Growers and cleaning contractors need to spray tree crowns, greenhouse roofs and tall facades that a ground machine cannot reach. Carrying a tank limits how long they can spray, so they want an aircraft that lifts the end of a pressure hose and is fed from a pump on the ground. The product is a hose-fed spraying quadcopter with one forward lance.

It travels in a van and is set up in the field without tools. It works in spray, run-off and dust, and is wiped down afterwards. It is a middle-priced professional machine.

The maker is a small metalworking and assembly shop. It cannot heat-treat aluminium castings, and its deburring tumbler takes no long pieces.

| Need | Target or limit |
| --- | --- |
| Hose and water carried | 30 kg, hung from either side |
| Peak lift | 370 N from each rotor |
| Mass with battery, without hose | 36 kg |
| Width and length, rotors turning | 3.0 m each |
| Width when packed | 950 mm |
| Battery | 51.8 V, at most 12 kg, changed without tools |
| Water | 12 l/min at 100 bar; line proof 150 bar; recoil 29 N |
| Hose coupling | M22 x 1.5 with 14 mm spigot |
| Nozzle | ahead of the rotors' discs |
| On the ground | stands unaided at every stage of packing |
| Weather | electronics survive spray and run-off |
| Output | 200 a year |

# The design

## What the hose asks of the lift

The pieces add up to an estimated 41 kg, so I size for 41 + 30 = 71 kg, or 174 N a rotor. With the whole hose on one side, 152 mm off centre, that side's rotors lift 190 N each and the others 160 N.

The jet pushes back with 0.2 kg/s x 141 m/s = 28 N, which agrees with the brief. It is small beside the hose.

The structural case is 370 N at a rotor 726 mm from the frame's corner: 269 N m at the arm's root.

## Main choices

| Question | Chosen | Alternative, and why it loses |
| --- | --- | --- |
| Rotor size | 1,220 mm | 914 mm needs a third more power for the same lift; 1,372 mm leaves 25 mm between discs |
| Packing | Arms fold along the sides on hinges leaning 11° | Upright hinges lay front and rear arms in the same place |
| Arm's bending | Pin and jaw, 114 mm apart | The 29 mm fork alone would see 370 x 696 / 29 = 8.9 kN |
| Hose's weight | Eyes under the frame | At the lance's inlet, 294 N x 137 mm puts 240 MPa into the lance tube |
| Arm's root | Casting | Milling starts from a block of about 5.5 kg and cuts most of it away |

Rotor axes stand 1,467 mm apart across and 1,397 mm along, a 2,025 mm wheelbase. The discs clear each other by about 176 mm.

The battery stands upright behind the electronics bay. It pulls the balance aft by 10 kg x 128 mm; the eyes, 30 mm forward of the middle, return 30 kg x 30 mm.

## Turning the rotors

Each rotor is driven directly. At a figure of merit of 0.7, 190 N takes about 2.2 kW at 2,650 rpm, which is 8.0 N m. The motor is rated at 8 N m, so the hose's side has no continuous reserve. Gusts and climbs come on top, and a burnt-out motor drops the aircraft, so the motors need a higher continuous rating, to be set by a hot hover test; they will weigh more. Full thrust takes about 15.5 N m at 3,700 rpm against a 16 N m peak. At 85 rpm/V and 51.8 V the motor would run to 4,400 rpm unloaded, which leaves 700 rpm for the voltage lost under load.

Thrust goes from the shaft's circlip into the lower of two 6002 bearings, and so to a shoulder in the stator base. Torque passes from magnet ring through cap to hub, and bypasses the shaft.

The blades fold. At full speed each pulls 0.21 kg x 387² x 0.235 m = 7.4 kN. That is 74 MPa of shear in its 8 mm bolt, held at both ends, and on average 24 MPa beside the hole in its root; the hole's edge sees more, so the blades get an overspeed test.

## Folding an arm and locking it

Opened, a collar on the arm tube seats in the cradle's jaw. Full thrust then puts 370 x 582 / 114 = 1.9 kN along the hinge pin. Two disc springs draw the lug onto a friction washer with 3.8 kN, so thrust cannot part them. Their drag, about 15 N m, also keeps a folded arm in place; it takes about 22 N at the motor to move it.

A lever hooks over a pin on the collar. Its ramp draws the arm home by 3 mm and ends in an arc about the lever's pivot, where the arm's pull cannot open it. A sprung pin then drops into the lever.

The 50 x 46 mm carbon tube sees 215 N m at the jaw: 62 MPa in the plain section. The collar's locating hole is there too and may triple that at its edge, so the arm gets a load test.

## Frame, skids and lance

Two 26 x 84 mm beams, two 4 mm plates and four hollow corners make the frame. Screws in clearance holes would let the rotor axes shift, so two 6 mm dowels locate each corner on its beam, and two more on its plate.

Folding both front arms carries two 2.4 kg pods about 1.2 m aft. The skids' flats therefore reach 381 mm behind the middle, but only 260 mm ahead.

The lance is clamped to the rear crossbar, tilted 6° upward. Its 14 x 1.5 mm rear tube sees 63 MPa at 150 bar. A screwed union divides it for transport. A normally closed valve stops the water if power fails.

## Power and leads

Hover takes about 180 A. The 18 x 4 mm copper bars carry that at 2.5 A/mm² in their plain section and 3.8 beside a plug's hole. Each arm's two supply leads and one signal lead run inside the tube. They cross the hinge in a conduit, and a loose coil pays out the 90 mm that folding takes. Plugs pass every bush, so a controller comes out with its leads uncut.

## Materials and making at 200 a year

| Pieces | Material | Process and what it asks |
| --- | --- | --- |
| Side beams, corners | 6063-T6 | Extruded and sawn; walls thick where tapped; the beams' edges, too, are broken on the mill |
| Cross plates, deck | 6061-T6, 5052-H32 | Laser-cut; too long to tumble, so edges are broken on the mill |
| Floor, corner caps, straps | 5052-H32 | Laser-cut, bent where needed |
| Cradles | A356 | Investment cast, heat-treated outside; milled only at flange, jaw and fork |
| Sleeves, lock collars, mounts, controller housings, lance clamps | 6061-T6 | Milled |
| Levers, hubs | 7075-T6 | Milled |
| Stator bases, rotor caps, lamp housings | 6061-T6 | Turned, then drilled or milled |
| Hinge pins; motor shafts | 42CrMo4; stainless 420 | Turned; shafts hardened and ground |
| Skid hoops | 6063-T6 | Bent soft, then aged |
| Lance tubes | Stainless 304 | Sawn, fittings welded on |
| Canopy | ASA | Thermoformed on one raised tool |
| Nose; lamp lens | ASA; PC | Injection moulded |
| Battery guides, bus cover | PA12 | Sintered, no tool |

Arm tubes, crossbars, blades, stators, magnet rings, bearings, speed controllers, battery, valve, nozzle, radar and flight electronics are bought.

## Building and servicing it

The frame comes first, then the floor with its electronics, hose eyes and skids. Rotors, pods and arms are built on the bench and the arms pinned into their cradles. Each collar's screw is tightened last, with the lever shut, so the lever sets the collar's place. Corners and bay are closed once the leads are plugged in. Lance, battery and propellers follow.

In the field, the battery lifts out after two quarter-turn latches open. Its rails sit 15 mm off its middle, so it goes in one way only.

## Against the brief

| Target | Verdict |
| --- | --- |
| 30 kg from either side | Missed: 190 N is about half the peak lift, but takes all of the motors' rated torque and leaves none for gusts and climbs; to be tested with stronger motors |
| 370 N a rotor | To be tested, also on a low battery; 15.5 of 16 N m is too thin a margin on an assumed figure of merit, so the stronger motors need a higher peak too |
| 36 kg | Missed: about 41 kg estimated, to be weighed. At least 5 kg must come off, and what the stronger motors add; halving the battery would save 5 kg, but leave under 6 minutes of loaded hover and too little current for full thrust on all rotors |
| 3.0 m each way | Met: 2,687 mm wide, 2,644 mm long |
| 950 mm packed | Met on the layout: about 822 mm over the motors with the levers shut, and under 900 mm over the blades once they are turned along the arms; levers, lance union and hose coupling work by hand, so setting up takes no tools |
| Battery | Met: 51.8 V, 10 kg of the 12 kg allowed, latches turned by hand |
| Water and 150 bar proof | To be tested on each lance |
| Hose coupling | Met: M22 x 1.5 thread, 14 mm bore for the spigot |
| Nozzle ahead of the discs | Met by 26 mm at the lance's 6° tilt; lost if it is set steeper than 11° |
| Stands at every stage | To be tested: with only the front arms folded and no battery, the margin is estimated at over 100 mm |
| Weather | To be tested: bay and controllers have gaskets; wiping out the 5 mm gaps between the controllers' fins is to be tried |
| 200 a year, middle price | Not costed, which must be done before moulds are ordered; those for nose and lamp lens are a heavy cost at this volume |

These weak spots stay open until the work named is done or the buyer has answered:

- 30 Ah at 180 A is only 10 minutes of loaded hover, less a reserve for landing; the buyer has to say whether that is enough.
- The motors are open to spray, with sealed bearings; the stronger ones need sealed windings and rustproof magnets.
- The motors' supply leads have no fuses. A chafed lead could start a fire, so each plus lead needs one at its bus bar, rated to carry full thrust, since a fuse blown in flight drops the aircraft. Full thrust draws 6.0 kW / 51.8 V = 116 A before losses. A bolted fuse for that is about 40 mm long, and with the 22 mm plug on top it does not fit the 60 mm between bar and deck, so its place in the bay has to be worked out.
- There is no wired stop button; the pilot disarms by radio. If the link fails, the flight controller is set to shut the water valve by itself, then to stop the rotors if on the ground, or else to fly back the way it came and land; this is to be tested.
- The hose meets the lance if it swings more than 23° inward, and a skid at about 12° outward. Its swing in flight has to be worked out, and the aircraft's tilt limited to suit.
- Front arms must fold first and open last; they need a label that says so.

To the buyer: the model that follows does not have the stronger motors and the leads' fuses yet. No machine can be released before both are in and the response to a lost radio link has passed its test. The mass waits for your answer: is 36 kg firm, or would you take a heavier aircraft to keep its flying time and peak lift? And is loaded hover of 10 minutes, less a reserve for landing, enough for you?

design.py (build123d, millimetres) builds the pieces and their assembly, and ends with product, the parts list, where each made piece names the folder of its shop programs. Its other words: bodies: what moves as one, the first standing still; joins: how the copies of a body hold; joints: a tree, each at 0 in the pose drawn; stops: copies that meet at the end of a range; followers: pushed along until they touch; cables: drawn only; order: each copy with the way it comes from, and how far; show: about six seconds of the product at work; carries: the load of its use; yearly: how many are made in a year; spec: the ratings, loads, sizes and flows of such a product; drives: what moves each axis; tools: tool points with their payload; balances: it walks, flies, swims or balances; tolerances: datums, sizes and fits that matter, by piece. Part 1 of 5:

FILE: design.py
"""Hose-fed spraying quadcopter: 2025 mm wheelbase, four folding arms, 48 inch propellers, one forward lance."""
import functools
import math

from build123d import *


# ---------------------------------------------------------------- frame; heights count from the arms' plane
ARM_Z = 700
FRAME_H = 84
FRAME_TOP = FRAME_H / 2
BEAM_X, BEAM_W, BEAM_END = 128, 26, 215
BEAM_OUT, BEAM_IN = BEAM_X + BEAM_W / 2, BEAM_X - BEAM_W / 2
BEAM_WALL, BEAM_OUTER_WALL, BEAM_RIB = 2, 2.5, 10
PORTS = (-31, 0, 31)
CROSS_T, CROSS_HALF = 4, 186
FRAME_END = BEAM_END + CROSS_T
CROSS_BOLT_X, CROSS_BOLT_Z = 170, 28
ROOT_X, ROOT_Y, ROOT_HALF = 220, 185, 42  # middle and half width of the face that carries an arm
CORNER_BACK, CORNER_MID = 135, 175
CORNER_WALL, CORNER_TAPPED, CORNER_ARM_WALL = 3.5, 10, 12
CORNER_BOLTS = [(CORNER_MID + dy, dz) for dy in (-25, 25) for dz in (-15, 15)]
# Two dowels in each face of a corner locate it and carry the arm's lift; with no help from friction, full thrust is 140 MPa on their holes.
FRAME_DOWEL_D, FRAME_DOWEL_L, FRAME_DOWEL_Z = 6, 14, 33
DOWEL_PRESS_D = 5.98  # reamed H7, which is 6 P7: the corner grips its ISO 2338 m6 dowels
DOWEL_SLIP_D, DOWEL_POSITION = 6.1, 0.05  # pressed into the corner, they slip into beam and plate; all their holes lie within this zone
BEAM_DOWELS = [(CORNER_MID + 25, FRAME_DOWEL_Z), (CORNER_MID - 31, -FRAME_DOWEL_Z)]
PLATE_DOWELS = [(159, z) for z in (-FRAME_DOWEL_Z, FRAME_DOWEL_Z)]
WAY_D, WAY_BORE, WAY_Z, WAY_EXIT_Y, LEAD_WAY_D = 19, 16, 15, -30, 9  # cable ways, each lined by a snap bush
WAY_SLIP_D = WAY_D + 0.5  # the corner holds its bushes; they pass the beam's outer wall with room
CAP_HOLES = [(146, CORNER_MID - 13), (146, CORNER_MID + 13), (222, CORNER_MID)]
SHEET, THIN_SHEET = 2, 1.5
CORNER_RIBS, CORNER_RIB_W, CORNER_RIB_H = (196, 208, 220), 5, 1.5
BAY_END = 22  # rear wall of the electronics bay
TRAY_SCREW_Y = (-188, -110, -5)
DECK_SCREW_Y, CANOPY_SCREW_Y = TRAY_SCREW_Y[::2], (-165, TRAY_SCREW_Y[1])
DECK_TOP, CAP_FACE = FRAME_TOP + SHEET, FRAME_TOP + THIN_SHEET
# The hose is hooked by its cable grip into the eye on its pump's side, where it balances the battery fore and aft. It hangs clear of the lance until it swings 23 degrees inward.
# Its slack tail runs aft in two clips under that side beam, and from there to the inlet, which so carries none of its weight.
EYE_X, EYE_Y, EYE_THREAD, EYE_CENTRE = 152, -30, 8, 18  # DIN 580 eye
CHANNEL_HALF, CHANNEL_W, CHANNEL_H, CHANNEL_WALL, CHANNEL_SCREW_Y = EYE_X + 12, 30, 15, 2, (EYE_Y - 7, EYE_Y + 7)
HOSE_D, HOSE_DROP, HOSE_CLIP_W, HOSE_CLIP_FOOT = 18, 16, 14, 4  # DN 10 pressure hose

# ---------------------------------------------------------------- arm; X runs outward from the corner's face
# name, side of the aircraft in x and y, and the side of the arm to which it folds
ARMS = [("front right", 1, -1, 1), ("rear right", 1, 1, -1), ("front left", -1, -1, -1), ("rear left", -1, 1, 1)]
ARM_LENGTH = 726
TUBE_D, TUBE_WALL, TUBE_START = 50, 2, 34
FLANGE_T, FLANGE_WEB, FLANGE_BOLT, SPIGOT_D, SPIGOT_L = 10, 5, 33, 25, 4
HINGE_X, HINGE_Y, HINGE_LEAN, FOLD = 30, 44, 11, 135  # the lean lets front and rear arms pass each other
PIN_D, PIN_HEAD_D, BUSH_D, BUSH_FLANGE, LUG_T, FORK_R, FORK_FLARE, STOP_R = 10, 14, 13, 1, 24, 13, 28, 16
FRICTION_D, FRICTION_T, SPRING_D, SPRING_T, SPRING_H, SPRINGS = 26, 1.5, 23, 1.25, 1.5, 2  # their drag, 15 N m, keeps a folded arm folded
LUG_FACE = LUG_T / 2 + BUSH_FLANGE
FORK_GAP = 2 * (LUG_FACE + FRICTION_T)
NUT_CHEEK, HEAD_CHEEK = FORK_GAP / 2 + 12, FORK_GAP / 2 + 9  # outer faces of the fork, from the lug's middle
SPRING_TOP = NUT_CHEEK + SPRING_H + (SPRINGS - 1) * SPRING_T
PIN_KEY_D, PIN_KEY_H, PIN_FLATS, KEYWAY_DEPTH, SHIM_T, PIN_WASHER_T = 20, 4, 16, 3, 1, 2
KEYWAY_FLOOR, PIN_SHOULDER = HEAD_CHEEK - KEYWAY_DEPTH, SPRING_TOP + SHIM_T
CHEEK_FROM, CHEEK_RELIEF, CROSS_PIN_X, CROSS_PIN_D, CROSS_PIN_L, POD_PIN_X = -10, 1.1, 88, 4, 6, -16
CRADLE_BORE_R, CRADLE_R, CRADLE_RIB_R, CRADLE_RIBS, RIB_W, EDGE_W = 32, 36, 40, (52, 92), 5, 6
BACK_RIBS, JAW_RIB_H = ((0, CRADLE_RIB_R), (-19, 35), (19, 35)), 2  # height and depth of the ribs along the back, which run on over the jaw
GUSSET_REACH, GUSSET_Z, GUSSET_T = 26, 35.5, 5.5  # plates above and below the sleeve keep the open shell from twisting
LOCK_X, LOCK_W, LOCK_R, JAW_R, JAW_REACH, JAW_FLARE = 144, 24, 33, 43, 8, 10
SLEEVE_R, SLEEVE_END, SLEEVE_SHOULDER, SLEEVE_BORE, LINER_BORE = 28, 104, 21, TUBE_D + 0.2, 42
LEVER_PIVOT, CATCH, LEVER_T, LEVER_SLOT, LEVER_FLOOR, DOWEL_D = (-14, 48), (22, 44), 8, 8.7, 39.5, 5
HOOK_R, HOOK_SEAT, HOOK_TIP, HOOK_DRAW = 49, -10, -34, 3  # between these angles the hook's face is a ramp of 10 degrees
SAFETY, SAFETY_THREAD, SAFETY_STROKE = (32, 50), 8, 5  # a sprung pin in the collar drops into the lever when that is home
PINCH_Y, PINCH_HALF, SLIT = 40, 9, 2
# A sunk pin holds the collar to its place on the tube, within half a degree; inside that play it is clamped where the shut lever sets it.
COLLAR_PIN_Z, COLLAR_PIN_SPOT, COLLAR_PIN_HOLE = TUBE_D / 2 - TUBE_WALL + CROSS_PIN_L, 8, CROSS_PIN_D + 0.4
SAFETY_PLAY = 1  # the safety pin still finds its slot in the lever with the collar half a degree off
THUMB_W = 18

# ---------------------------------------------------------------- pod; origin on the tube's axis, Z along the motor shaft
MOUNT_FROM, MOUNT_TO, MOUNT_R, PAD_Z, PAD_T, PAD_HALF = -35, 36, 28.5, 33, 5, 43
MOUNT_LUG_HALF, MOUNT_LUG_Z, MOUNT_PINCH = 8, -47, [(-13, -39), (14, -39)]
DRAIN_W, DRAIN_Z = 6, 27  # a channel across the pad drains the room under the bearings to both sides
MOUNT_SCREWS = [(x, y) for x in (-24, 24) for y in (-37, 37)]
BASE_R, BASE_TOP, TOWER_R, TOWER_TOP, PILOT_DEPTH = 58, 40, 20, 84, 2
BEARING_BORE, BEARING_D, BEARING_W, BEARING_Z = 15, 32, 9, (36, 75)  # 6002-2RS
STATOR_D, STATOR_H, STATOR_Z, SLOTS, POLES = 111, 18, 49, 36, 42
MOTOR_R, RING_BORE_R, RING_Z, RING_TOP = 61, 59, 42, 76
CAP_UNDER, CAP_DECK, CAP_TOP, CAP_BOSS_R, VENTS = 85, 89, 100, 24, 10
SHAFT_HEAD_D, SHAFT_HEAD_H, SHAFT_BORE = 20, 4, 9
CLIP_T, CLIP_GROOVE_D, CLIP_GROOVE_W = 1, 14.3, 1.1  # DIN 471 15 x 1
PIVOT_X, HUB_END_R, HUB_HALF, HUB_T, HUB_GAP, PLATE_T, PIVOT_HOLE = 38, 18, 20, 6, 16, 4, 8
HUB_SCREWS = [(x, y) for x in (-13, 13) for y in (-11, 11)]  # oblong, so that the hub fits only with its blade bolts over two vents
ROOT_T, ROOT_R, NECK_HALF, NECK_END, BLADE_BUSH_D, WASHER_T = 13, 19, 20, 26, 14, 1
BLADE_SEAT = -ROOT_T / 2 - WASHER_T
BLADE_Z = CAP_TOP + HUB_T - BLADE_SEAT
# station from the pivot, leading edge, trailing edge, pitch angle, thickness, edge thickness, rise; the rise lets the blade's own pull balance its lift
BLADE_ROWS = [(25, 19.6, -19.6, 0, 12.8, 12.4, 0), (45, 20, -22, 6, 11.5, 5, 0), (75, 26, -40, 14, 8.5, 2, 2), (125, 32, -58, 16, 7, 1, 5),
              (190, 31, -56, 12, 6.4, 1, 7), (280, 27, -47, 8, 5.6, 1, 9), (385, 21, -37, 6, 4.4, 1, 12), (475, 14, -28, 4, 3.2, 1, 15),
              (536, 6, -22, 3, 2.4, 1, 17), (572, -7, -18, 3, 1.8, 1, 19)]  # blunt edges
ROTOR_ANGLES = (172, 76, 123, 95)
BLADE_ANGLES = ((0, 0), (0, 0), (0, 0), (88, -88))
ESC_FROM, ESC_TO, ESC_HALF, ESC_TOP, ESC_WALL, ESC_LEDGE_Z = -200, -64, 25, 57, 4.2, 47
ESC_MID, ESC_L = (ESC_FROM + ESC_TO) / 2, ESC_TO - ESC_FROM
ESC_FLOOR, ESC_WAY_X, ESC_BOARD_END = 28, -160, -104  # the phase plugs are reached beyond the board's end
POWER_D, SIGNAL_D, THIN_D, COAX_D, CORE_D, CONDUIT_D = 5.5, 4, 3, 2.5, 1.5, 16  # leads; supply and phase leads are 10 AWG silicone wire
PLUS_LANE, MINUS_LANE, SIGNAL_LANE = (3.2, 3), (-3.2, 3), (0, -4.5)  # across the hinge
PLUS_AT, MINUS_AT, SIGNAL_AT, LAMP_CORE_X, CORE_PITCH = (0, 4.5), (0, -4.5), (-4.5, 0), 5, 2  # in the housing's grommet
POTTING_D, POTTING_Z = 20, ESC_LEDGE_Z - 6  # the boot in which the controller's own leads are soldered and potted
LID_SCREWS = [(ESC_MID + dx, y) for dx in (-63.5, 0, 63.5) for y in (-20.5, 20.5)]
ESC_SCREWS = [(x, y) for x in (ESC_FROM + 17, ESC_BOARD_END - 5) for y in (-17, 17)]
NECK_SCREWS = [(-48, -19), (-48, 19)]
PHASE_Y, PHASE_Z, PHASE_HOLE, PHASE_SEAL_L = (-9, 0, 9), 37, 7.5, 6
GASKET_T, GASKET_GAP, GASKET_W, LAND_D, ESC_BOSS = 3, 2, 3, 6.5, 8.5  # the lid stops on a land under each screw, outside the gasket
LID_Z, LID_T, FIN_H, FIN_T, FIN_R, FIN_PITCH, FINS = ESC_TOP + GASKET_GAP, 3, 8, 2.5, 6, 7.5, 11
FIRST_FIN, FLUTE_D, FLUTE_DEPTH, LID_SPOT_D = ESC_MID - 7.5 * FIN_PITCH, 6, 1.2, 6.4
STRAP_FROM, STRAP_L, STRAP_TOP, STRAP_SCREW_X, STRAP_SCREW_Z, STRAP_THREAD = -178, 70, 42, (-168, -118), 36, 5.5
LAMP_X, LAMP_R, LAMP_SOCKET, LAMP_BODY, LAMP_FACE, LAMP_SPIGOT_R = MOUNT_TO + 1, 31, 14, 20, 33, 28
LAMP_SCREW_Z, LENS_SCREW_Z, LAMP_SEAL_Z, LAMP_BOARD_D, LAMP_BOARD_SCREW, LENS_WALL = 8, 24.5, 30, 44, 16, 2.5
LAMP_WAIST_R, LAMP_WAIST = 29.5, (4.5, 16)  # leaves a raised band at each end of the housing
LAMP_WALL_Z, LAMP_WAY_D, LENS_THREAD, LAMP_BOARD_THREAD = 21, 10, 6.5, 5.5  # the head is thick, so that its threads stay blind
TUBE_L = ARM_LENGTH + LAMP_X + LAMP_SOCKET - TUBE_START
PCB_T = 1.6

# ---------------------------------------------------------------- landing gear and lance
GEAR_X, GEAR_TOP, SPLAY, RAKE = 174, ARM_Z - CAP_FACE, 12, 16
LEG_D, LEG_WALL, LEG_BEND_R, LEG_START, LEG_KNEE, LEG_BOLT = 28, 1.5, 56, 14, 100, 42
HEEL_DROP, HEEL_RAKE = 496, 65  # the skids reach back under the folded arms
SOCKET_L, SOCKET_HALF, SOCKET_SIDE, SOCKET_FLANGE = 68, 19, 21, 6
SOCKET_ROUND, SOCKET_STEP = 14, 20  # its corners are rounded from the mouth up to a step under the flange
HOOP_DEPTH = (GEAR_TOP - LEG_D / 2) / math.cos(math.radians(SPLAY))
BAR_DROP, BAR_D, BAR_WALL = 432, 24, 1.5  # down the hoop's plane to the crossbars' clamps
CLAMP_L, CLAMP_R, CLAMP_FLAT, CLAMP_BOLT_Z, EAR_X, EAR_T, TONGUE_T = 46, 18, 19, 14, 31, 5, 8
END_TIP, END_NECK_D, END_NECK, END_D, END_L, END_SOCKET = 8, 18, 13, 30, 42, 36
SADDLE_HALF, SADDLE_D, FOOT_X, FOOT_W, FOOT_H, FOOT_SCREW_Y = 56, 52, 42, 28, 30, 19
TOWER_HALF, CLAMP_GAP, BAR_CAP_H, LANCE_CAP_H = 22, 1.5, 19, 12
LANCE_Z, LANCE_TILT, SADDLE_ARCH_Z, SADDLE_WINDOW_Z, SADDLE_WINDOW_D = 58, 6, 24, 39, 14
LANCE_SCREWS = [(x, y) for x in (-14, 14) for y in (-17, 17)]
REAR_LANCE_D, FRONT_LANCE_D, LANCE_WALL, WELD_SOCKET = 14, 10, 1.5, 12
PORT_SEAL_T, NOZZLE_SEAL_T = 1.5, 1  # copper rings under the pipe threads
# places along the lance, forward from its saddle
SPIGOT_AT, COLLARS_AT, COUPLING_AT, NOZZLE_AT = -48, (450, 630), 900, 1575
SPIGOT_BODY, VALVE_L, PLUG_L, NIPPLE_L, HOLDER_L = 20, 56, 62, 62, 32
COLLAR_D, COLLAR_L, COLLAR_TAPER = 32, 64, 22
G14, G14_PITCH, G18, G18_PITCH, M22, M22_PITCH = 13.16, 1.337, 9.73, 0.907, 22, 1.5  # ISO 228 pipe threads; pressure washer coupling

# ---------------------------------------------------------------- covers, battery and electronics
RIM_GAP, RIM_GASKET_T, SPACER_D = 4, 6, 8  # spacers set the gasket's squeeze
RIM_Z = DECK_TOP + RIM_GAP
NOSE_Y, NOSE_HALF, NOSE_FLAT, NOSE_CORNER_Y = -308, 104, 60, -274
HOOD_H, HOOD_SLOPE, HOOD_CREASE, PANEL_H, PANEL_FRONT, BOSS_H, BOSS_Y, BOSS_R = 74, 8, -185, 5, -122, 12, -36, 39
WING_HALF, WING_Y, CANOPY_BACK, CANOPY_WALL, CANOPY_ROUND, LIP = 146, -84, 17, 2.5, 6, 4
BAND_H, BAND_HALF, BROW_H, BROW_HALF, BROW_Z = 2.5, (52, 40), 1, 56, 8  # raised band down the hood's front, and brow on the nose
FRONT_EAR, REAR_EAR, EAR_EDGE, CLINCH_HOLE = (116, -228), (155, -5), 6, 5.4  # canopy screws beyond the beams
NOSE_BOTTOM, NOSE_CREASE, NOSE_WALL, RECESS_HALF, RECESS_TOP, RECESS_Y = -62, -8, 2.5, 52, -34, -282
NOSE_SCREWS = [(x, z) for x in (-92, 92) for z in (-28, 30)]
RADAR_W, RADAR_T, RADAR_Y, RADAR_Z, RADAR_SCREW_X, RADAR_SCREW_Z, BRACKET_SCREW_Y = 65, 20, -314, -74, 18, -90, -262
BATTERY_HALF, BATTERY_FRONT, BATTERY_BACK, BATTERY_BOTTOM, BATTERY_TOP, HEAD_HALF = 110, 52, 204, -204, 100, 121
GUIDE_FROM, GUIDE_TO, GUIDE_T, GUIDE_SCREW_Y = 56, 208, 6, (66, 186)  # the guides cover the beams' rear holes
RAIL_Y, RAIL_W = 143, 20  # off the pack's middle, so that it goes in one way only
LATCH_X, LATCH_Y, LATCH_L, LATCH_W, LATCH_T, LEDGE_T = 147, 105, 48, 14, 4, 6
LATCH_PIN_D, LATCH_PIN_L, LATCH_POST, DETENT_X, DETENT_D, DETENT_L, BALL_D, BALL_RISE, BALL_SEAT_D = 6, 16, 5, 11, 4, 5, 3, 0.8, 2.8
HEAD_Z = FRAME_TOP + GUIDE_T
LATCH_Z = HEAD_Z + LEDGE_T + 0.6
LATCH_HEAD_Z = LATCH_T + 0.7  # leaves room for the wave washer
BUS_X, BUS_W, BUS_T, BUS_Z, BUS_FROM, BUS_TO, BUS_BOLT_Y, BUS_POST_Y = 12, 18, 4, -22, -168, 14, 5, -159
POWER_SOCKET_Y, HUB_FEED_Y = (-135, -18, -108, -45), -76
SOCKET_SCREWS, DATA_X, DATA_LEAD_X = [(-38, 2), (38, 2)], 34, 29
COVER_HALF, COVER_TOP, COVER_WALL, COVER_LEGS = 24, -8, 1.5, [(x, y) for x in (-27, 27) for y in (-150, -60)]
HUB_AT, HUB_W, HUB_L, HUB_CORNER, HUB_HOLES, STANDOFF_L = (70, -100), 70, 116, 3, [(x, y) for x in (-30, 30) for y in (-53, 53)], 8
RADIO_AT, RADIO_SCREW_Y, COAX_X = (-72, -100), 33, 16
WHIPS, WHIP_L = [(-80, 0), (80, 0)], 100  # the radio's antennas hang under the floor
SMA_D, SMA_PITCH, SMA_FLAT, SMA_HOLE, JACK_THREAD, JACK_H, SMA_MATE = 6.35, 0.706, 2.7, 6.5, 11, 10, 4.5  # SMA bulkhead jack, 1/4-36 UNS
CONTROLLER_Y, DAMPER_H, CONTROLLER_EAR, CONTROLLER_PORTS = -140, 10, 3, (-24, -8, 8, 24)
DAMPERS = [(x, CONTROLLER_Y + dy) for x in (-42, 42) for dy in (-22, 22)]
MAST_SCREW_X = 16
COMPASS_Y, COMPASS_SCREW_X, TONGUE_HALF = -280, 10, 16  # in the nose, away from the motor currents
HUB_PLUGS = {"front right": (15, -50), "front left": (-15, -50), "rear right": (15, 50), "rear left": (-15, 50), "battery": (0, 50), "pulses": (28, -14),
             "controller": (28, 6), "radar": (-28, -32), "feed": (-28, 0), "valve": (-28, 36)}

PITCH = {3: 0.5, 4: 0.7, 5: 0.8, 6: 1.0, 8: 1.25}
CLEAR = {3: 3.4, 4: 4.5, 5: 5.5, 6: 6.6, 8: 9}
UP, DOWN = (0, 0, 1), (0, 0, -1)
ON_BASE = (Align.CENTER, Align.CENTER, Align.MIN)


# ================================================================ features that recur
def sin(degrees):
    return math.sin(math.radians(degrees))


def cos(degrees):
    return math.cos(math.radians(degrees))


def tan(degrees):
    return math.tan(math.radians(degrees))


def facing(point, direction):
    """A place whose Z points along direction."""
    return Location(Plane(origin=point, z_dir=direction))


def block(x0, x1, y0, y1, z0, z1, mode=Mode.ADD):
    with Locations(((x0 + x1) / 2, (y0 + y1) / 2, (z0 + z1) / 2)):
        Box(abs(x1 - x0), abs(y1 - y0), abs(z1 - z0), mode=mode)


def boss(point, along, d, length, mode=Mode.ADD):
    with Locations(facing(point, along)):
        Cylinder(d / 2, length, align=ON_BASE, mode=mode)


def hole(point, along, d, depth, lead=0):
    """A hole from point, with a lead-in chamfer at its mouth."""
    boss(point, along, d, depth, Mode.SUBTRACT)
    if lead:
        with Locations(facing(point, along)):
            Cone(d / 2 + lead, d / 2, lead, align=ON_BASE, mode=Mode.SUBTRACT)


def blind_thread(point, along, d, depth):
    """A tapped hole, drilled three pitches deeper than its thread."""
    hole(point, along, d, depth)
    hole(point, along, d - PITCH[d], depth + 3 * PITCH[d])


def polygon(points, plane=Plane.XY):
    """A face through corners (u, v) or (u, v, radius)."""
    with BuildSketch() as sketch:
        with BuildLine():
            Polyline(*[p[:2] for p in points], close=True)
        make_face()
        for u, v, radius in (p for p in points if len(p) == 3):
            fillet(sketch.vertices().sort_by_distance((u, v, 0))[0], radius)
    return plane * sketch.sketch


def round_corners(sketch, radius, *near):
    """Rounds the corners of a sketch that lie nearest to the given points."""
    fillet([sketch.vertices().sort_by_distance((u, v, 0))[0] for u, v in near], radius)


def turned(profile):
    """Revolves corners (r, z) about Z."""
    revolve(polygon(profile, Plane.XZ), Axis.Z)


def spanner_flats(across, z0, z1):
    for side in (1, -1):
        block(-20, 20, side * across / 2, side * 20, z0, z1, Mode.SUBTRACT)


def both_sides(half):
    """An outline from its half at +x."""
    return half + [(-p[0], *p[1:]) for p in reversed(half)]


def faceted(facets, inset=0):
    """The convex body, symmetric about x = 0, that lies behind facets (a point, the outward normal)."""
    with BuildPart() as part:
        Box(900, 900, 900)
        for (x, y, z), (a, b, c) in facets:
            for side in (1, -1) if a else (1,):
                normal = Vector(side * a, b, c).normalized()
                split(bisect_by=Plane(Vector(side * x, y, z) - normal * inset, z_dir=normal), keep=Keep.BOTTOM)
    return part.part


def softened(facets, radius, inset=0):
    """The same with its creases rounded."""
    return offset(faceted(facets, radius), radius - inset, kind=Kind.ARC, mode=Mode.PRIVATE)


# ================================================================ frame
def beam_section():
    """Box section with three screw ports; -u faces the bay."""
    left, right, inner_top = -BEAM_W / 2 + BEAM_WALL, BEAM_W / 2 - BEAM_OUTER_WALL, FRAME_TOP - BEAM_OUTER_WALL
    rib, rib_end, web = BEAM_RIB / 2, PORTS[2] - BEAM_RIB / 2, BEAM_WALL / 2
    chamber = [(left, web, 1), (-rib, web, 1), (-rib, rib, 3), (rib, rib, 3), (rib, web, 1), (right, web, 1), (right, inner_top, 1),
               (rib, inner_top, 1), (rib, rib_end, 4), (-rib, rib_end, 4), (-rib, inner_top, 1), (left, inner_top, 1)]
    with BuildSketch() as section:
        RectangleRounded(BEAM_W, FRAME_H, 1)
        for side in (1, -1):
            add(polygon([(u, side * v, r) for u, v, r in chamber]), mode=Mode.SUBTRACT)
        with Locations(*[(0, z) for z in PORTS]):
            Circle((6 - PITCH[6]) / 2, mode=Mode.SUBTRACT)
    return section.sketch


BEAM_THREAD, BEAM_TAP_DEPTH = 20, 10.5
BEAM_TAPS = sorted({*TRAY_SCREW_Y, *DECK_SCREW_Y, *CANOPY_SCREW_Y, *GUIDE_SCREW_Y, *CHANNEL_SCREW_Y})


def make_side_beam():
    """Right and left beam are one piece, turned over; so top and bottom have the same holes."""
    with BuildPart() as part:
        extrude(Plane.XZ * beam_section(), BEAM_END, both=True)
        for end in (1, -1):
            for z in PORTS:
                hole((0, end * BEAM_END, z), (0, -end, 0), 6, BEAM_THREAD)
            for y, z in CORNER_BOLTS:
                hole((-BEAM_W / 2, end * y, z), (1, 0, 0), CLEAR[6], BEAM_W)
                hole((-BEAM_W / 2, end * y, z), (1, 0, 0), 11, BEAM_WALL + 1)
            for z in (-WAY_Z, WAY_Z):
                hole((-BEAM_W / 2, end * CORNER_MID, z), (1, 0, 0), WAY_D, BEAM_WALL + 1)
                hole((BEAM_W / 2, end * CORNER_MID, z), (-1, 0, 0), WAY_SLIP_D, BEAM_OUTER_WALL + 1)
            for y, z in BEAM_DOWELS:
                hole((BEAM_W / 2, end * y, end * z), (-1, 0, 0), DOWEL_SLIP_D, BEAM_OUTER_WALL + 1)
        for side in (1, -1):
            hole((-BEAM_W / 2, WAY_EXIT_Y, side * WAY_Z), (1, 0, 0), WAY_D, BEAM_WALL + 1)
            for y in BEAM_TAPS:
                blind_thread((0, y, side * FRAME_TOP), (0, 0, -side), 4, BEAM_TAP_DEPTH)
    return part.part


def make_cross_plate():
    with BuildPart() as part:
        with BuildSketch():
            RectangleRounded(2 * CROSS_HALF, FRAME_H, 4)
            with Locations(*[(side * x, z) for side in (1, -1) for x, z in CROSS_HOLES]):
                Circle(CLEAR[6] / 2, mode=Mode.SUBTRACT)
            with Locations(*CROSS_DOWELS):
                Circle(DOWEL_SLIP_D / 2, mode=Mode.SUBTRACT)
            with Locations(*NOSE_SCREWS):
                Circle(CLEAR[4] / 2, mode=Mode.SUBTRACT)
            with GridLocations(56, 0, 3, 1):
                RectangleRounded(44, 40, 10, mode=Mode.SUBTRACT)
        extrude(amount=CROSS_T)
    return part.part


CROSS_HOLES = [(BEAM_X, z) for z in PORTS] + [(CROSS_BOLT_X, z) for z in (-CROSS_BOLT_Z, CROSS_BOLT_Z)]
CROSS_DOWELS = [(side * x, z) for side in (1, -1) for x, z in PLATE_DOWELS]
ROOT_FRAME = Pos(ROOT_X, ROOT_Y) * Rot(0, 0, 45)
FLANGE_HOLES = [(y, z) for y in (-FLANGE_BOLT, FLANGE_BOLT) for z in (-FLANGE_BOLT, FLANGE_BOLT)]


def corner_outline():
    tip_x, tip_y = ROOT_X + ROOT_HALF * sin(45), ROOT_Y - ROOT_HALF * sin(45)
    return [(BEAM_OUT, CORNER_BACK, 1), (tip_x - (tip_y - CORNER_BACK), CORNER_BACK, 6), (tip_x, tip_y, 2),
            (ROOT_X + ROOT_Y - BEAM_END, BEAM_END, 2), (BEAM_OUT, BEAM_END, 1)]


def corner_section():
    """Hollow; its walls are thick only where they are tapped."""
    x0, y0, y1, side = BEAM_OUT + CORNER_TAPPED, CORNER_BACK + CORNER_WALL, BEAM_END - CORNER_TAPPED, CORNER_WALL - ROOT_HALF
    behind = lambda depth, v: (*tuple((ROOT_FRAME * Pos(-depth, v)).position)[:2], 4)
    thick, thin = CORNER_ARM_WALL, CORNER_ARM_WALL / 2
    with BuildSketch() as section:
        add(polygon(corner_outline()))
        with Locations(*[(x, CORNER_BACK) for x in CORNER_RIBS]):
            RectangleRounded(CORNER_RIB_W, 2 * CORNER_RIB_H, 1)
        add(polygon([(x0, y0, 4), behind((ROOT_Y - y0) / sin(45) + side, side), behind(thick, side), behind(thick, -3), behind(thin, 3), behind(thin, 20),
                     behind(thick, 26), behind(thick, (y1 - ROOT_Y) / sin(45) + thick), (x0, y1, 4)]), mode=Mode.SUBTRACT)
    return section.sketch


def corner_holes():
    """Mouth, direction, diameter and depth of each hole, and whether it is tapped."""
    inward = (-sin(45), -sin(45), 0)
    holes = [((ROOT_X, ROOT_Y, 0), inward, SPIGOT_D, CORNER_ARM_WALL + 2, False)]
    holes += [(tuple((ROOT_FRAME * Pos(0, y, z)).position), inward, 6, 14, True) for y, z in FLANGE_HOLES]
    holes += [((BEAM_OUT, y, z), (1, 0, 0), 6, 13, True) for y, z in CORNER_BOLTS]
    holes += [((BEAM_OUT, CORNER_MID, z), (1, 0, 0), WAY_D, 12, False) for z in (-WAY_Z, WAY_Z)]
    holes += [((CROSS_BOLT_X, BEAM_END, z), (0, -1, 0), 6, 12, True) for z in (-CROSS_BOLT_Z, CROSS_BOLT_Z)]
    holes += [((BEAM_OUT, y, z), (1, 0, 0), DOWEL_PRESS_D, CORNER_TAPPED + 1, False) for y, z in BEAM_DOWELS]
    holes += [((x, BEAM_END, z), (0, -1, 0), DOWEL_PRESS_D, CORNER_TAPPED + 1, False) for x, z in PLATE_DOWELS]
    holes += [((x, y, side * FRAME_TOP), (0, 0, -side), 5, 12, True) for x, y in CAP_HOLES for side in (1, -1)]
    return holes


def make_corner_bracket():
    with BuildPart() as part:
        extrude(corner_section(), FRAME_TOP, both=True)
        for mouth, along, d, depth, tapped in corner_holes():
            if tapped:
                blind_thread(mouth, along, d, depth)
            else:
                hole(mouth, along, d, depth, lead=0.5)
    return part.part


def make_corner_cap():
    with BuildPart() as part:
        with BuildSketch():
            add(polygon([(x, y, max(r, 2)) for x, y, r in corner_outline()]))
            with Locations(*CAP_HOLES):
                Circle(CLEAR[5] / 2, mode=Mode.SUBTRACT)
        extrude(amount=THIN_SHEET / 2, both=True)
    return part.part


SEAL_GAP, SEAL_T, SEAL_GRIP = 2, 3, 5  # round the bay's rear wall
TRAY_HALF, TRAY_WALL_HALF, TRAY_WALL_TOP, TRAY_BEND_Y, STANDOFF_HOLE = BEAM_OUT - 1, BEAM_IN - SEAL_GAP, FRAME_TOP - SEAL_GAP, BAY_END - 2 * SHEET, 4.2
TRAY_HOLES = ([(side * BEAM_X, y, CLEAR[4]) for side in (1, -1) for y in TRAY_SCREW_Y + CHANNEL_SCREW_Y] + [(side * BUS_X, BUS_POST_Y, CLEAR[5]) for side in (1, -1)]
              + [(HUB_AT[0] + x, HUB_AT[1] + y, STANDOFF_HOLE) for x, y in HUB_HOLES] + [(x, y, CLEAR[3]) for x, y in COVER_LEGS]
              + [(RADIO_AT[0], RADIO_AT[1] + side * RADIO_SCREW_Y, CLEAR[3]) for side in (1, -1)])
VALVE_WAY = (42, -2, LEAD_WAY_D)  # x, y and diameter of the valve lead's hole
TRAY_WINDOW = (70, 20, BUS_Z - 2)  # width, height and middle height of the terminals' window


def tray_floor():
    return polygon(both_sides([(TRAY_HALF, -FRAME_END, 4), (TRAY_HALF, TRAY_BEND_Y - 4, 4), (TRAY_WALL_HALF, TRAY_BEND_Y - 4), (TRAY_WALL_HALF, TRAY_BEND_Y)]))


def jack_holes():
    """Each has a flat, so that the jack stands still while its antenna is screwed on."""
    with BuildSketch() as holes:
        with Locations(*WHIPS):
            Circle(SMA_HOLE / 2)
        with Locations(*[(x, y + SMA_FLAT + 0.1) for x, y in WHIPS]):
            Rectangle(SMA_HOLE, 1, align=(Align.CENTER, Align.MIN), mode=Mode.SUBTRACT)
    return holes.sketch


def make_floor_tray():
    with BuildPart() as part:
        extrude(Plane.XY.offset(-FRAME_TOP) * tray_floor(), SHEET, dir=DOWN)
        wall = [(TRAY_BEND_Y - 1, -FRAME_TOP), (BAY_END - SHEET, -FRAME_TOP, SHEET), (BAY_END - SHEET, TRAY_WALL_TOP), (BAY_END, TRAY_WALL_TOP),
                (BAY_END, -FRAME_TOP - SHEET, 2 * SHEET), (TRAY_BEND_Y - 1, -FRAME_TOP - SHEET)]
        extrude(polygon(wall, Plane.YZ), TRAY_WALL_HALF, both=True)
        for x, y, d in [*TRAY_HOLES, VALVE_WAY]:
            hole((x, y, -FRAME_TOP), DOWN, d, SHEET)
        extrude(Plane.XY.offset(-FRAME_TOP) * jack_holes(), SHEET, dir=DOWN, mode=Mode.SUBTRACT)
        for x, z in SOCKET_SCREWS:
            hole((x, BAY_END, z), (0, -1, 0), CLEAR[4], SHEET)
        with BuildSketch(Plane.XZ.offset(-BAY_END)):
            with Locations((0, TRAY_WINDOW[2])):
                RectangleRounded(*TRAY_WINDOW[:2], 3)
        extrude(amount=SHEET, mode=Mode.SUBTRACT)
    return part.part


def make_bay_seal():
    """Sponge edging on the rear wall; beams and deck squeeze it by a third."""
    frame = lambda beyond: polygon(both_sides([(TRAY_WALL_HALF + beyond, SHEET - FRAME_TOP), (TRAY_WALL_HALF + beyond, TRAY_WALL_TOP + beyond)]), Plane.XZ.offset(SHEET / 2 - BAY_END))
    with BuildPart() as part:
        extrude(frame(SEAL_T), SEAL_T, both=True)
        extrude(frame(0), SHEET / 2, both=True, mode=Mode.SUBTRACT)
        extrude(frame(-SEAL_GRIP), SEAL_T, both=True, mode=Mode.SUBTRACT)
    return part.part


def channel_section():
    half, inner = CHANNEL_W / 2, CHANNEL_W / 2 - CHANNEL_WALL
    return polygon(both_sides([(half, 0), (half, CHANNEL_H), (inner, CHANNEL_H), (inner, CHANNEL_WALL)]))


CHANNEL_HOLES = [(side * BEAM_X, y - EYE_Y, CLEAR[4]) for side in (1, -1) for y in CHANNEL_SCREW_Y] + [(side * EYE_X, 0, CLEAR[EYE_THREAD]) for side in (1, -1)]


def make_hose_beam():
    """A channel under the floor; its ends carry the hose's eyes outside the side beams"""
    with BuildPart() as part:
        extrude(Plane.YZ * channel_section(), CHANNEL_HALF, both=True)
        for x, y, d in CHANNEL_HOLES:
            hole((x, y, 0), UP, d, CHANNEL_WALL)
    return part.part


CANOPY_EARS = [(side * x, y) for side in (1, -1) for x, y in (FRONT_EAR, REAR_EAR)]
FRONT_EAR_X, REAR_EAR_X = FRONT_EAR[0] + EAR_EDGE, REAR_EAR[0] + EAR_EDGE


def make_deck():
    tongue_end, ear_end = COMPASS_Y - 8, FRONT_EAR[1] - 10
    with BuildPart() as part:
        with BuildSketch():
            add(polygon(both_sides([(TONGUE_HALF, tongue_end, 4), (TONGUE_HALF, -FRAME_END, 10), (NOSE_HALF + LIP + 1, -FRAME_END), (NOSE_HALF + LIP + 1, ear_end, 2),
                                    (FRONT_EAR_X, ear_end, 4), (FRONT_EAR_X, -FRAME_END, 2), (TRAY_HALF, -FRAME_END, 4), (TRAY_HALF, WING_Y - 16, 6),
                                    (WING_HALF + LIP, WING_Y - LIP, 6), (WING_HALF + LIP, REAR_EAR[1] - 22, 6), (REAR_EAR_X, REAR_EAR[1] - 10, 6), (REAR_EAR_X, BAY_END, 6)])))
            with Locations(*[(side * BEAM_X, y) for side in (1, -1) for y in DECK_SCREW_Y + CANOPY_SCREW_Y]):
                Circle(CLEAR[4] / 2, mode=Mode.SUBTRACT)
            with Locations(*CANOPY_EARS):
                Circle(CLINCH_HOLE / 2, mode=Mode.SUBTRACT)
            with Locations(*DAMPERS, *[(side * x, y) for side in (1, -1) for x, y in ((MAST_SCREW_X, BOSS_Y), (COMPASS_SCREW_X, COMPASS_Y))]):
                Circle(CLEAR[3] / 2, mode=Mode.SUBTRACT)
            with Locations((-74, -100), (74, -100)):
                RectangleRounded(46, 170, 10, mode=Mode.SUBTRACT)  # the flight controller's leads come up here
        extrude(amount=SHEET)
    return part.part


# ================================================================ arm hinge and lock
HINGE_FRAME = Pos(HINGE_X, HINGE_Y) * Rot(0, -HINGE_LEAN, 0)
LOCK_FROM, LOCK_TO = LOCK_X - LOCK_W / 2, LOCK_X + LOCK_W / 2
FLANGE_DISH_D, FLANGE_DISH_Y = 48, -7


def fork_outline(back):
    """The cheeks widen toward the flange."""
    u, v = FORK_R * sin(FORK_FLARE), -FORK_R * cos(FORK_FLARE)
    with BuildSketch() as outline:
        Circle(FORK_R)
        add(polygon([(back, v + (back - u) * tan(FORK_FLARE)), (u, v), (0, FORK_R), (back, FORK_R)]))
    return outline.sketch


def cradle_section():
    """Half shell with three ribs along its back and a flange along each edge."""
    with BuildSketch() as section:
        Circle(CRADLE_R)
        for z, depth in BACK_RIBS:
            add(polygon([(-20, z - RIB_W / 2), (-depth, z - RIB_W / 2, 1), (-depth, z + RIB_W / 2, 1), (-20, z + RIB_W / 2)]))
        add(polygon([(0, -FRAME_TOP), (-EDGE_W, -FRAME_TOP, 1), (-EDGE_W, FRAME_TOP, 1), (0, FRAME_TOP)]))
        fillet([v for v in section.vertices() if v.X < -1 and abs(math.hypot(v.X, v.Y) - CRADLE_R) < 0.01], 1)
        Circle(CRADLE_BORE_R, mode=Mode.SUBTRACT)
    return section.sketch


def gusset_outline():
    return [(FLANGE_T, -1), (FLANGE_T, GUSSET_REACH), (FLANGE_T + 12, GUSSET_REACH, 20), (LOCK_FROM, JAW_REACH), (LOCK_FROM, -1)]


@functools.cache
def cradle_casting(stock=0):
    """The cradle before its holes; stock is what the foundry leaves on the faces that are milled."""
    flange = [(-ROOT_HALF, -FRAME_TOP, 8), (ROOT_HALF, -FRAME_TOP, 8), (ROOT_HALF, FRAME_TOP, 8), (-ROOT_HALF, FRAME_TOP, 8)]
    shell = [(FLANGE_T, CRADLE_BORE_R), (FLANGE_T, CRADLE_RIB_R), (FLANGE_T + 24, CRADLE_R)]
    for x in CRADLE_RIBS:
        shell += [(x - 1, CRADLE_R, 2), (x, CRADLE_RIB_R, 1), (x + RIB_W, CRADLE_RIB_R, 1), (x + RIB_W + 1, CRADLE_R, 2)]
    shell += [(LOCK_FROM - 24, CRADLE_R), (LOCK_FROM, JAW_R - 1), (LOCK_FROM, JAW_R), (LOCK_TO, JAW_R), (LOCK_TO, CRADLE_BORE_R)]
    ear_back, ear_top = LEVER_PIVOT[0] - 8, LEVER_PIVOT[1] + 7
    jaw = [(JAW_REACH / 2, ear_top, 5), (JAW_REACH, JAW_R - 2, 2), (JAW_REACH, LOCK_R), (ear_back, LOCK_R - 2), (ear_back, ear_top, 7)]
    blend = [(-1, GUSSET_Z - 3), (0, GUSSET_Z - 3), (0, GUSSET_Z, 2), (3, GUSSET_Z), (3, GUSSET_Z + 1), (-1, GUSSET_Z + 1)]
    with BuildPart() as part:
        revolve(polygon(shell), Axis.X)
        extrude(Plane.YZ.offset(FLANGE_T) * cradle_section(), LOCK_FROM - FLANGE_T, dir=(1, 0, 0))
        for z, depth in BACK_RIBS:
            crest = math.sqrt((JAW_R + JAW_RIB_H) ** 2 - z ** 2)
            rib = [(LOCK_FROM - 20, -20), (LOCK_FROM - 20, 1 - depth), (LOCK_FROM, -crest, 6), (LOCK_TO - 2, -crest, 2), (LOCK_TO - 1, -20)]
            extrude(polygon(rib, Plane.XY.offset(z)), RIB_W / 2, both=True)
        block(FLANGE_T, LOCK_TO, 0, 50, -50, 50, Mode.SUBTRACT)
        for side in (1, -1):
            extrude(polygon(gusset_outline(), Plane.XY.offset(side * GUSSET_Z)), GUSSET_T, dir=(0, 0, side))
            extrude(polygon([(y, side * z, *r) for y, z, *r in blend], Plane.YZ.offset(FLANGE_T)), LOCK_FROM - FLANGE_T, dir=(1, 0, 0))
            extrude(polygon([(y, side * z, *r) for y, z, *r in jaw], Plane.YZ.offset(LOCK_FROM)), LOCK_W, dir=(1, 0, 0))
            block(LOCK_X - LEVER_SLOT / 2 + stock, LOCK_X + LEVER_SLOT / 2 - stock, -30, 20, side * (LEVER_FLOOR + stock), side * 60, Mode.SUBTRACT)
        extrude(Plane(HINGE_FRAME).offset(-HEAD_CHEEK) * fork_outline(-25), HEAD_CHEEK + NUT_CHEEK)
        hole((FLANGE_T, 0, 0), (1, 0, 0), 2 * CRADLE_BORE_R, LOCK_TO)
        with Locations(HINGE_FRAME):
            block(-STOP_R, 20, -30, 20, -FORK_GAP / 2 + stock, FORK_GAP / 2 - stock, Mode.SUBTRACT)
        for side in (1, -1):
            relief = [(-STOP_R, 0), (-STOP_R, FORK_GAP / 2 + CHEEK_RELIEF, 3), (CHEEK_FROM, FORK_GAP / 2 + CHEEK_RELIEF), (CHEEK_FROM, 0)]
            extrude(HINGE_FRAME * polygon([(u, side * v, *r) for u, v, *r in relief], Plane.XZ), 30, both=True, mode=Mode.SUBTRACT)
        extrude(polygon(flange, Plane.YZ.offset(-stock)), FLANGE_T + stock, dir=(1, 0, 0))
        block(-stock, FLANGE_T, 0, HINGE_Y + FORK_R, -28, 28)
        hole((FLANGE_T, FLANGE_DISH_Y, 0), (-1, 0, 0), FLANGE_DISH_D, FLANGE_T - FLANGE_WEB)
        boss((0, 0, 0), (-1, 0, 0), SPIGOT_D - 0.05 + 2 * stock, SPIGOT_L + stock)
        hole((-SPIGOT_L - stock, 0, 0), (1, 0, 0), WAY_D - 2 * stock, 20)
    return part.part


def seat_outline():
    """The jaw's seat for the lock collar, with its flared mouth."""
    r, reach = LOCK_R + 0.02, 30
    y, z = -r * sin(JAW_FLARE), r * cos(JAW_FLARE)
    with BuildSketch() as seat:
        Circle(r)
        add(polygon([(y, -z), (y + reach, -z - reach * tan(JAW_FLARE)), (y + reach, z + reach * tan(JAW_FLARE)), (y, z)]))
    return seat.sketch


# The slot across the outside of one cheek, in which the hinge pin's flats lie
KEYWAY_HALF, KEYWAY_BACK, KEYWAY_MOUTH = PIN_FLATS / 2 + 0.1, -PIN_KEY_D / 2 - 1, FORK_R + 7
KEYWAY = [(KEYWAY_BACK, -KEYWAY_HALF, 4.2), (KEYWAY_MOUTH, -KEYWAY_HALF), (KEYWAY_MOUTH, KEYWAY_HALF), (KEYWAY_BACK, KEYWAY_HALF, 4.2)]


@functools.cache
def make_right_cradle():
    with BuildPart() as part:
        add(cradle_casting())
        extrude(Plane.YZ.offset(LOCK_FROM - 1) * seat_outline(), LOCK_W + 2, dir=(1, 0, 0), mode=Mode.SUBTRACT)
        hole((-SPIGOT_L, 0, 0), (1, 0, 0), WAY_D, 20, lead=1)
        for y, z in FLANGE_HOLES:
            hole((0, y, z), (1, 0, 0), CLEAR[6], FLANGE_T)
        for side in (1, -1):
            hole((LOCK_TO, LEVER_PIVOT[0], side * LEVER_PIVOT[1]), (-1, 0, 0), DOWEL_D, LOCK_W, lead=0.3)
        extrude(polygon(KEYWAY, Plane(HINGE_FRAME).offset(-HEAD_CHEEK)), KEYWAY_DEPTH, dir=Plane(HINGE_FRAME).z_dir, mode=Mode.SUBTRACT)
        with Locations(HINGE_FRAME):
            hole((0, 0, -KEYWAY_FLOOR), UP, PIN_HEAD_D, KEYWAY_FLOOR, lead=0.5)
            hole((0, 0, FORK_GAP / 2), UP, PIN_D, NUT_CHEEK)
    return part.part


def make_left_cradle():
    with BuildPart() as part:
        add(mirror(make_right_cradle(), Plane.XZ, mode=Mode.PRIVATE))
    return part.part

@functools.cache
def make_right_sleeve():
    """Takes the arm tube; the straight back of its lug lies on the cradle's stop when the arm is folded."""
    face = SLEEVE_R - HINGE_Y
    heel, toe = ((STOP_R - v * sin(180 - FOLD)) / cos(180 - FOLD) for v in (FORK_R, face))
    with BuildPart() as part:
        with BuildSketch(Plane.YZ.offset(HINGE_X)) as section:
            Circle(SLEEVE_R)
            add(polygon([(10, -SLEEVE_SHOULDER - 5), (SLEEVE_R, -LUG_FACE - 1), (SLEEVE_R, SLEEVE_SHOULDER), (10, SLEEVE_SHOULDER)]))
            round_corners(section, 8.5, (18.5, SLEEVE_SHOULDER))
        extrude(amount=SLEEVE_END - HINGE_X)
        with BuildSketch(Plane(HINGE_FRAME)):
            Circle(FORK_R)
            add(polygon([(-FORK_R * cos(35), -FORK_R * sin(35)), ((-FORK_R - face * sin(35)) / cos(35), face), (10, face), (10, face - 1), (toe + 5, face - 1), (toe + 5, face),
                         (toe, face, 6), (heel, FORK_R, 8), (0, FORK_R)]))
        extrude(amount=LUG_T / 2, both=True)
        hole((SLEEVE_END, 0, 0), (-1, 0, 0), SLEEVE_BORE, SLEEVE_END - TUBE_START, lead=1)  # bond line
        hole((HINGE_X, 0, 0), (1, 0, 0), TUBE_D - 2 * TUBE_WALL, 10, lead=1)
        hole((CROSS_PIN_X, 0, SLEEVE_R), DOWN, CROSS_PIN_D, 2 * SLEEVE_R)
        with Locations(HINGE_FRAME):
            hole((0, 0, LUG_T / 2), DOWN, BUSH_D, LUG_T, lead=0.3)
    return part.part


def make_left_sleeve():
    with BuildPart() as part:
        add(mirror(make_right_sleeve(), Plane.XZ, mode=Mode.PRIVATE))
    return part.part


# The pin's head slides in one cheek and bears on a bush; its flats lie in that cheek's keyway, so the folding arm cannot turn it.
# Outside the other cheek the nut, at 12 N m, clamps its washer on the pin's shoulder. A shim under that washer is picked to squeeze the disc springs by 0.4,
# and they draw the lug onto the friction washer with twice the 1.9 kN that full thrust puts on the hinge.
PIN_SHANK, PIN_THREAD, PIN_JOURNAL = LUG_FACE + PIN_SHOULDER, 14, KEYWAY_FLOOR + 0.5 - LUG_FACE
PIN_R, PIN_HEAD_R, PIN_KEY_R, PIN_HEAD_H = PIN_D / 2 - 0.03, PIN_HEAD_D / 2 - 0.03, PIN_KEY_D / 2, PIN_JOURNAL + PIN_KEY_H
HINGE_PIN = [(0, PIN_HEAD_H), (PIN_KEY_R - 0.5, PIN_HEAD_H), (PIN_KEY_R, PIN_HEAD_H - 0.5), (PIN_KEY_R, PIN_JOURNAL + 0.3), (PIN_KEY_R - 0.3, PIN_JOURNAL), (PIN_HEAD_R, PIN_JOURNAL),
             (PIN_HEAD_R, 0.3), (PIN_HEAD_R - 0.3, 0), (PIN_R, 0), (PIN_R, -PIN_SHANK + 0.4), (PIN_R - 0.1, -PIN_SHANK), (4, -PIN_SHANK),
             (4, -PIN_SHANK - PIN_THREAD + 1), (3, -PIN_SHANK - PIN_THREAD), (0, -PIN_SHANK - PIN_THREAD)]
PIN_RELIEF_D, PIN_RELIEF_W = 7.6, 1  # lets the washer lie flat on the shoulder


def make_hinge_pin():
    with BuildPart() as part:
        turned(HINGE_PIN)
        relief = [(PIN_RELIEF_D / 2, -PIN_SHANK), (PIN_R, -PIN_SHANK), (PIN_R, -PIN_SHANK - PIN_RELIEF_W), (PIN_RELIEF_D / 2, -PIN_SHANK - PIN_RELIEF_W)]
        revolve(polygon(relief, Plane.XZ), Axis.Z, mode=Mode.SUBTRACT)
        spanner_flats(PIN_FLATS, PIN_JOURNAL, PIN_HEAD_H)
    return part.part


HINGE_BUSH = [(PIN_D / 2 + 0.3, BUSH_FLANGE), (FRICTION_D / 2, BUSH_FLANGE), (FRICTION_D / 2, 0), (BUSH_D / 2 + 0.02, 0), (BUSH_D / 2 + 0.02, -10.8),
              (BUSH_D / 2 - 0.3, -11.5), (PIN_D / 2, -11.5), (PIN_D / 2, BUSH_FLANGE - 0.3)]


def make_hinge_bush():
    with BuildPart() as part:
        turned(HINGE_BUSH)
    return part.part


CATCH_FLOOR, HOOK_FLOOR, HOOK_FROM, COLLAR_SLOT = 36, 20, 17, LEVER_SLOT + 1


def make_lock_collar():
    """Its lug carries the catch pin and, in either cheek, the safety catch."""
    (y, z), back, top = CATCH, SAFETY[0] + 7.5, SAFETY[1] + 7.5
    with BuildPart() as part:
        with BuildSketch(Plane.YZ) as outline:
            Circle(LOCK_R)
            add(polygon([(y - 7, 20), (y + 4, 16), (back, z, 10), (back, top, 7.4), (y + 5, top, 7), (y - 7, z + 5, 7)]))
            add(polygon([(20, -PINCH_HALF), (PINCH_Y + 6, -PINCH_HALF, 3), (PINCH_Y + 6, PINCH_HALF, 3), (20, PINCH_HALF)]))
            round_corners(outline, 3.2, (y - 7, 29), (y + 5, 19), (32, PINCH_HALF), (32, -PINCH_HALF))
        extrude(amount=LOCK_W / 2, both=True)
        hole((LOCK_W / 2, 0, 0), (-1, 0, 0), TUBE_D, LOCK_W, lead=0.5)
        block(-COLLAR_SLOT / 2, COLLAR_SLOT / 2, 10, 50, CATCH_FLOOR, 60, Mode.SUBTRACT)
        extrude(polygon(both_sides([(COLLAR_SLOT / 2, HOOK_FROM, 4.2), (COLLAR_SLOT / 2, 50)]), Plane.XY.offset(HOOK_FLOOR)), 40, dir=UP, mode=Mode.SUBTRACT)
        hole((LOCK_W / 2, y, z), (-1, 0, 0), DOWEL_D, LOCK_W, lead=0.3)
        hole((LOCK_W / 2, *SAFETY), (-1, 0, 0), SAFETY_THREAD, LOCK_W)
        block(-LOCK_W, LOCK_W, 20, 50, -SLIT / 2, SLIT / 2, Mode.SUBTRACT)
        hole((0, PINCH_Y, -PINCH_HALF), UP, CLEAR[4], PINCH_HALF)
        hole((0, PINCH_Y, 0), UP, 4, PINCH_HALF)
        hole((0, 0, 0), UP, CROSS_PIN_D, LOCK_R)
        hole((0, 0, COLLAR_PIN_Z), UP, COLLAR_PIN_SPOT, LOCK_R - COLLAR_PIN_Z)
    return part.part


def make_lock_lever():
    """Flat, about its pivot. The hook's ramp draws the collar into the jaw; its last stretch is an arc about the pivot, so the arm's pull cannot lift it."""
    (cu, cv), (su, sv) = ((y - LEVER_PIVOT[0], z - LEVER_PIVOT[1]) for y, z in (CATCH, SAFETY))
    tail, face, slot = LEVER_PIVOT[1] - LEVER_FLOOR, math.hypot(cu, cv) + DOWEL_D / 2 + 0.02, DOWEL_D + 0.6
    polar = lambda radius, angle: (radius * cos(angle), radius * sin(angle))
    with BuildPart() as part:
        with BuildSketch() as outline:
            with BuildLine():
                back = CenterArc((0, 0), HOOK_R, 0, HOOK_TIP)
                ramp = ThreePointArc(polar(face + HOOK_DRAW, HOOK_TIP), polar(face + HOOK_DRAW / 2, (HOOK_TIP + HOOK_SEAT) / 2), polar(face, HOOK_SEAT))
                Line(back @ 1, ramp @ 0)
                Polyline(ramp @ 1, (cu, 0), back @ 0)
            make_face()
            round_corners(outline, 1.5, polar(HOOK_R, HOOK_TIP), polar(face + HOOK_DRAW, HOOK_TIP))
            add(polygon([(-tail, 8, 1), (-tail, 0), (-6, -6, 5), (47, -6), (54, 3, 6), (62, 5, 8), (71, 11, 2), (72, 20, 3), (65, 21, 3), (59, 13, 6), (34, 12, 30), (4, 8, 30)]))
            with BuildLine():
                path = CenterArc((0, 0), face - slot / 2, math.degrees(math.atan2(cv, cu)), HOOK_TIP)
            SlotArc(path, slot, mode=Mode.SUBTRACT)
            with Locations((su, sv)):
                SlotCenterToCenter(SAFETY_PLAY, DOWEL_D + 0.3, rotation=math.degrees(math.atan2(sv, su)), mode=Mode.SUBTRACT)
        extrude(amount=LEVER_T / 2, both=True)
        with BuildSketch():
            add(outline.sketch)
            add(polygon([(68, 2), (80, 2), (80, 26), (50, 26)]), mode=Mode.INTERSECT)
        extrude(amount=THUMB_W / 2, both=True)
        hole((0, 0, LEVER_T / 2), DOWN, DOWEL_D + 0.1, LEVER_T, lead=0.3)
    return part.part


SAFETY_NOSE, SAFETY_BARREL = 6.8, 9


def make_safety_catch():
    """The spring latch's threaded body; its lock nut lies on z = 0."""
    with BuildPart() as part:
        with BuildSketch():
            RegularPolygon(5.5, 6, major_radius=False)
        extrude(amount=4)
        boss((0, 0, -SAFETY_NOSE), UP, SAFETY_THREAD, SAFETY_NOSE + SAFETY_BARREL)
        hole((0, 0, -SAFETY_NOSE), UP, DOWEL_D, SAFETY_NOSE + SAFETY_BARREL)
    return part.part


def make_safety_pin():
    """Its pin and knob; the closing lever comes from +X and pushes it back by its bevel."""
    tip, r = -SAFETY_NOSE - SAFETY_STROKE, DOWEL_D / 2 - 0.03
    with BuildPart() as part:
        turned([(0, tip), (r, tip), (r, SAFETY_BARREL), (4, SAFETY_BARREL), (4, SAFETY_BARREL + 3), (7, SAFETY_BARREL + 5), (7, SAFETY_BARREL + 9, 2), (0, SAFETY_BARREL + 9)])
        extrude(polygon([(-2, tip), (3, tip), (3, tip + 5)], Plane.XZ), DOWEL_D, both=True, mode=Mode.SUBTRACT)
    return part.part


def make_arm_tube():
    with BuildPart() as part:
        boss((0, 0, 0), (1, 0, 0), TUBE_D, TUBE_L)
        hole((0, 0, 0), (1, 0, 0), TUBE_D - 2 * TUBE_WALL, TUBE_L)
        hole((CROSS_PIN_X - TUBE_START, 0, TUBE_D), DOWN, CROSS_PIN_D, 2 * TUBE_D)
        hole((LOCK_X - TUBE_START, 0, 0), UP, COLLAR_PIN_HOLE, TUBE_D)
        hole((ARM_LENGTH - TUBE_START + POD_PIN_X, -TUBE_D, 0), (0, 1, 0), CROSS_PIN_D, 2 * TUBE_D)  # all drilled in one jig, so that the pins stand collar and motor upright
        hole((ARM_LENGTH - TUBE_START + ESC_WAY_X, 0, 0), UP, WAY_D, TUBE_D)
        hole((ARM_LENGTH - TUBE_START + LAMP_X + LAMP_SCREW_Z, -TUBE_D, 0), (0, 1, 0), CLEAR[3], 2 * TUBE_D)
    return part.part


# ================================================================ motor pod
def make_motor_mount():
    under = PAD_Z - PAD_T
    with BuildPart() as part:
        with BuildSketch(Plane.YZ.offset(MOUNT_FROM)) as section:
            Circle(MOUNT_R)
            add(polygon(both_sides([(PAD_HALF, PAD_Z), (PAD_HALF, under), (22, under, 5.2), (22, 0)])))
            add(polygon(both_sides([(MOUNT_LUG_HALF, 0), (MOUNT_LUG_HALF, MOUNT_LUG_Z, 3)])))
            round_corners(section, 5.2, (MOUNT_LUG_HALF, -27), (-MOUNT_LUG_HALF, -27), (22, 18), (-22, 18))
        extrude(amount=MOUNT_TO - MOUNT_FROM)
        for end, way in ((MOUNT_FROM, 1), (MOUNT_TO, -1)):
            extrude(polygon([(end, -33), (end + way * 12, MOUNT_LUG_Z), (end, MOUNT_LUG_Z)], Plane.XZ), 15, both=True, mode=Mode.SUBTRACT)
        for side in (1, -1):
            extrude(polygon([(MOUNT_TO, side * (PAD_HALF - 6)), (MOUNT_TO, side * PAD_HALF), (MOUNT_TO - 6, side * PAD_HALF)], Plane.XY.offset(PAD_Z)),
                    PAD_T + 2, dir=DOWN, mode=Mode.SUBTRACT)
            extrude(polygon(both_sides([(17, side * PAD_HALF), (10, side * (MOUNT_R + 2), 6.2)]), Plane.XY.offset(PAD_Z)), PAD_T + 2, dir=DOWN, mode=Mode.SUBTRACT)
        hole((POD_PIN_X, -MOUNT_R, 0), (0, 1, 0), CROSS_PIN_D, 2 * MOUNT_R)
        hole((MOUNT_FROM, 0, 0), (1, 0, 0), TUBE_D, MOUNT_TO - MOUNT_FROM, lead=1)  # standard 50 mm arm tube
        block(MOUNT_FROM, MOUNT_TO, -SLIT / 2, SLIT / 2, MOUNT_LUG_Z, -20, Mode.SUBTRACT)
        hole((0, 0, PAD_Z), DOWN, 2 * TOWER_R, PILOT_DEPTH + 0.5, lead=0.3)
        block(-DRAIN_W / 2, DRAIN_W / 2, -PAD_HALF, PAD_HALF, DRAIN_Z, PAD_Z, Mode.SUBTRACT)
        for x, y in MOUNT_SCREWS:
            hole((x, y, PAD_Z), DOWN, CLEAR[5], PAD_T + 1)
        for x, z in MOUNT_PINCH:
            hole((x, -MOUNT_LUG_HALF, z), (0, 1, 0), CLEAR[5], MOUNT_LUG_HALF)
            hole((x, 0, z), (0, 1, 0), 5, MOUNT_LUG_HALF)
    return part.part


SEAT_R, PILOT_Z = BEARING_D / 2 - 0.01, PAD_Z - PILOT_DEPTH  # N7 seat for the 6002
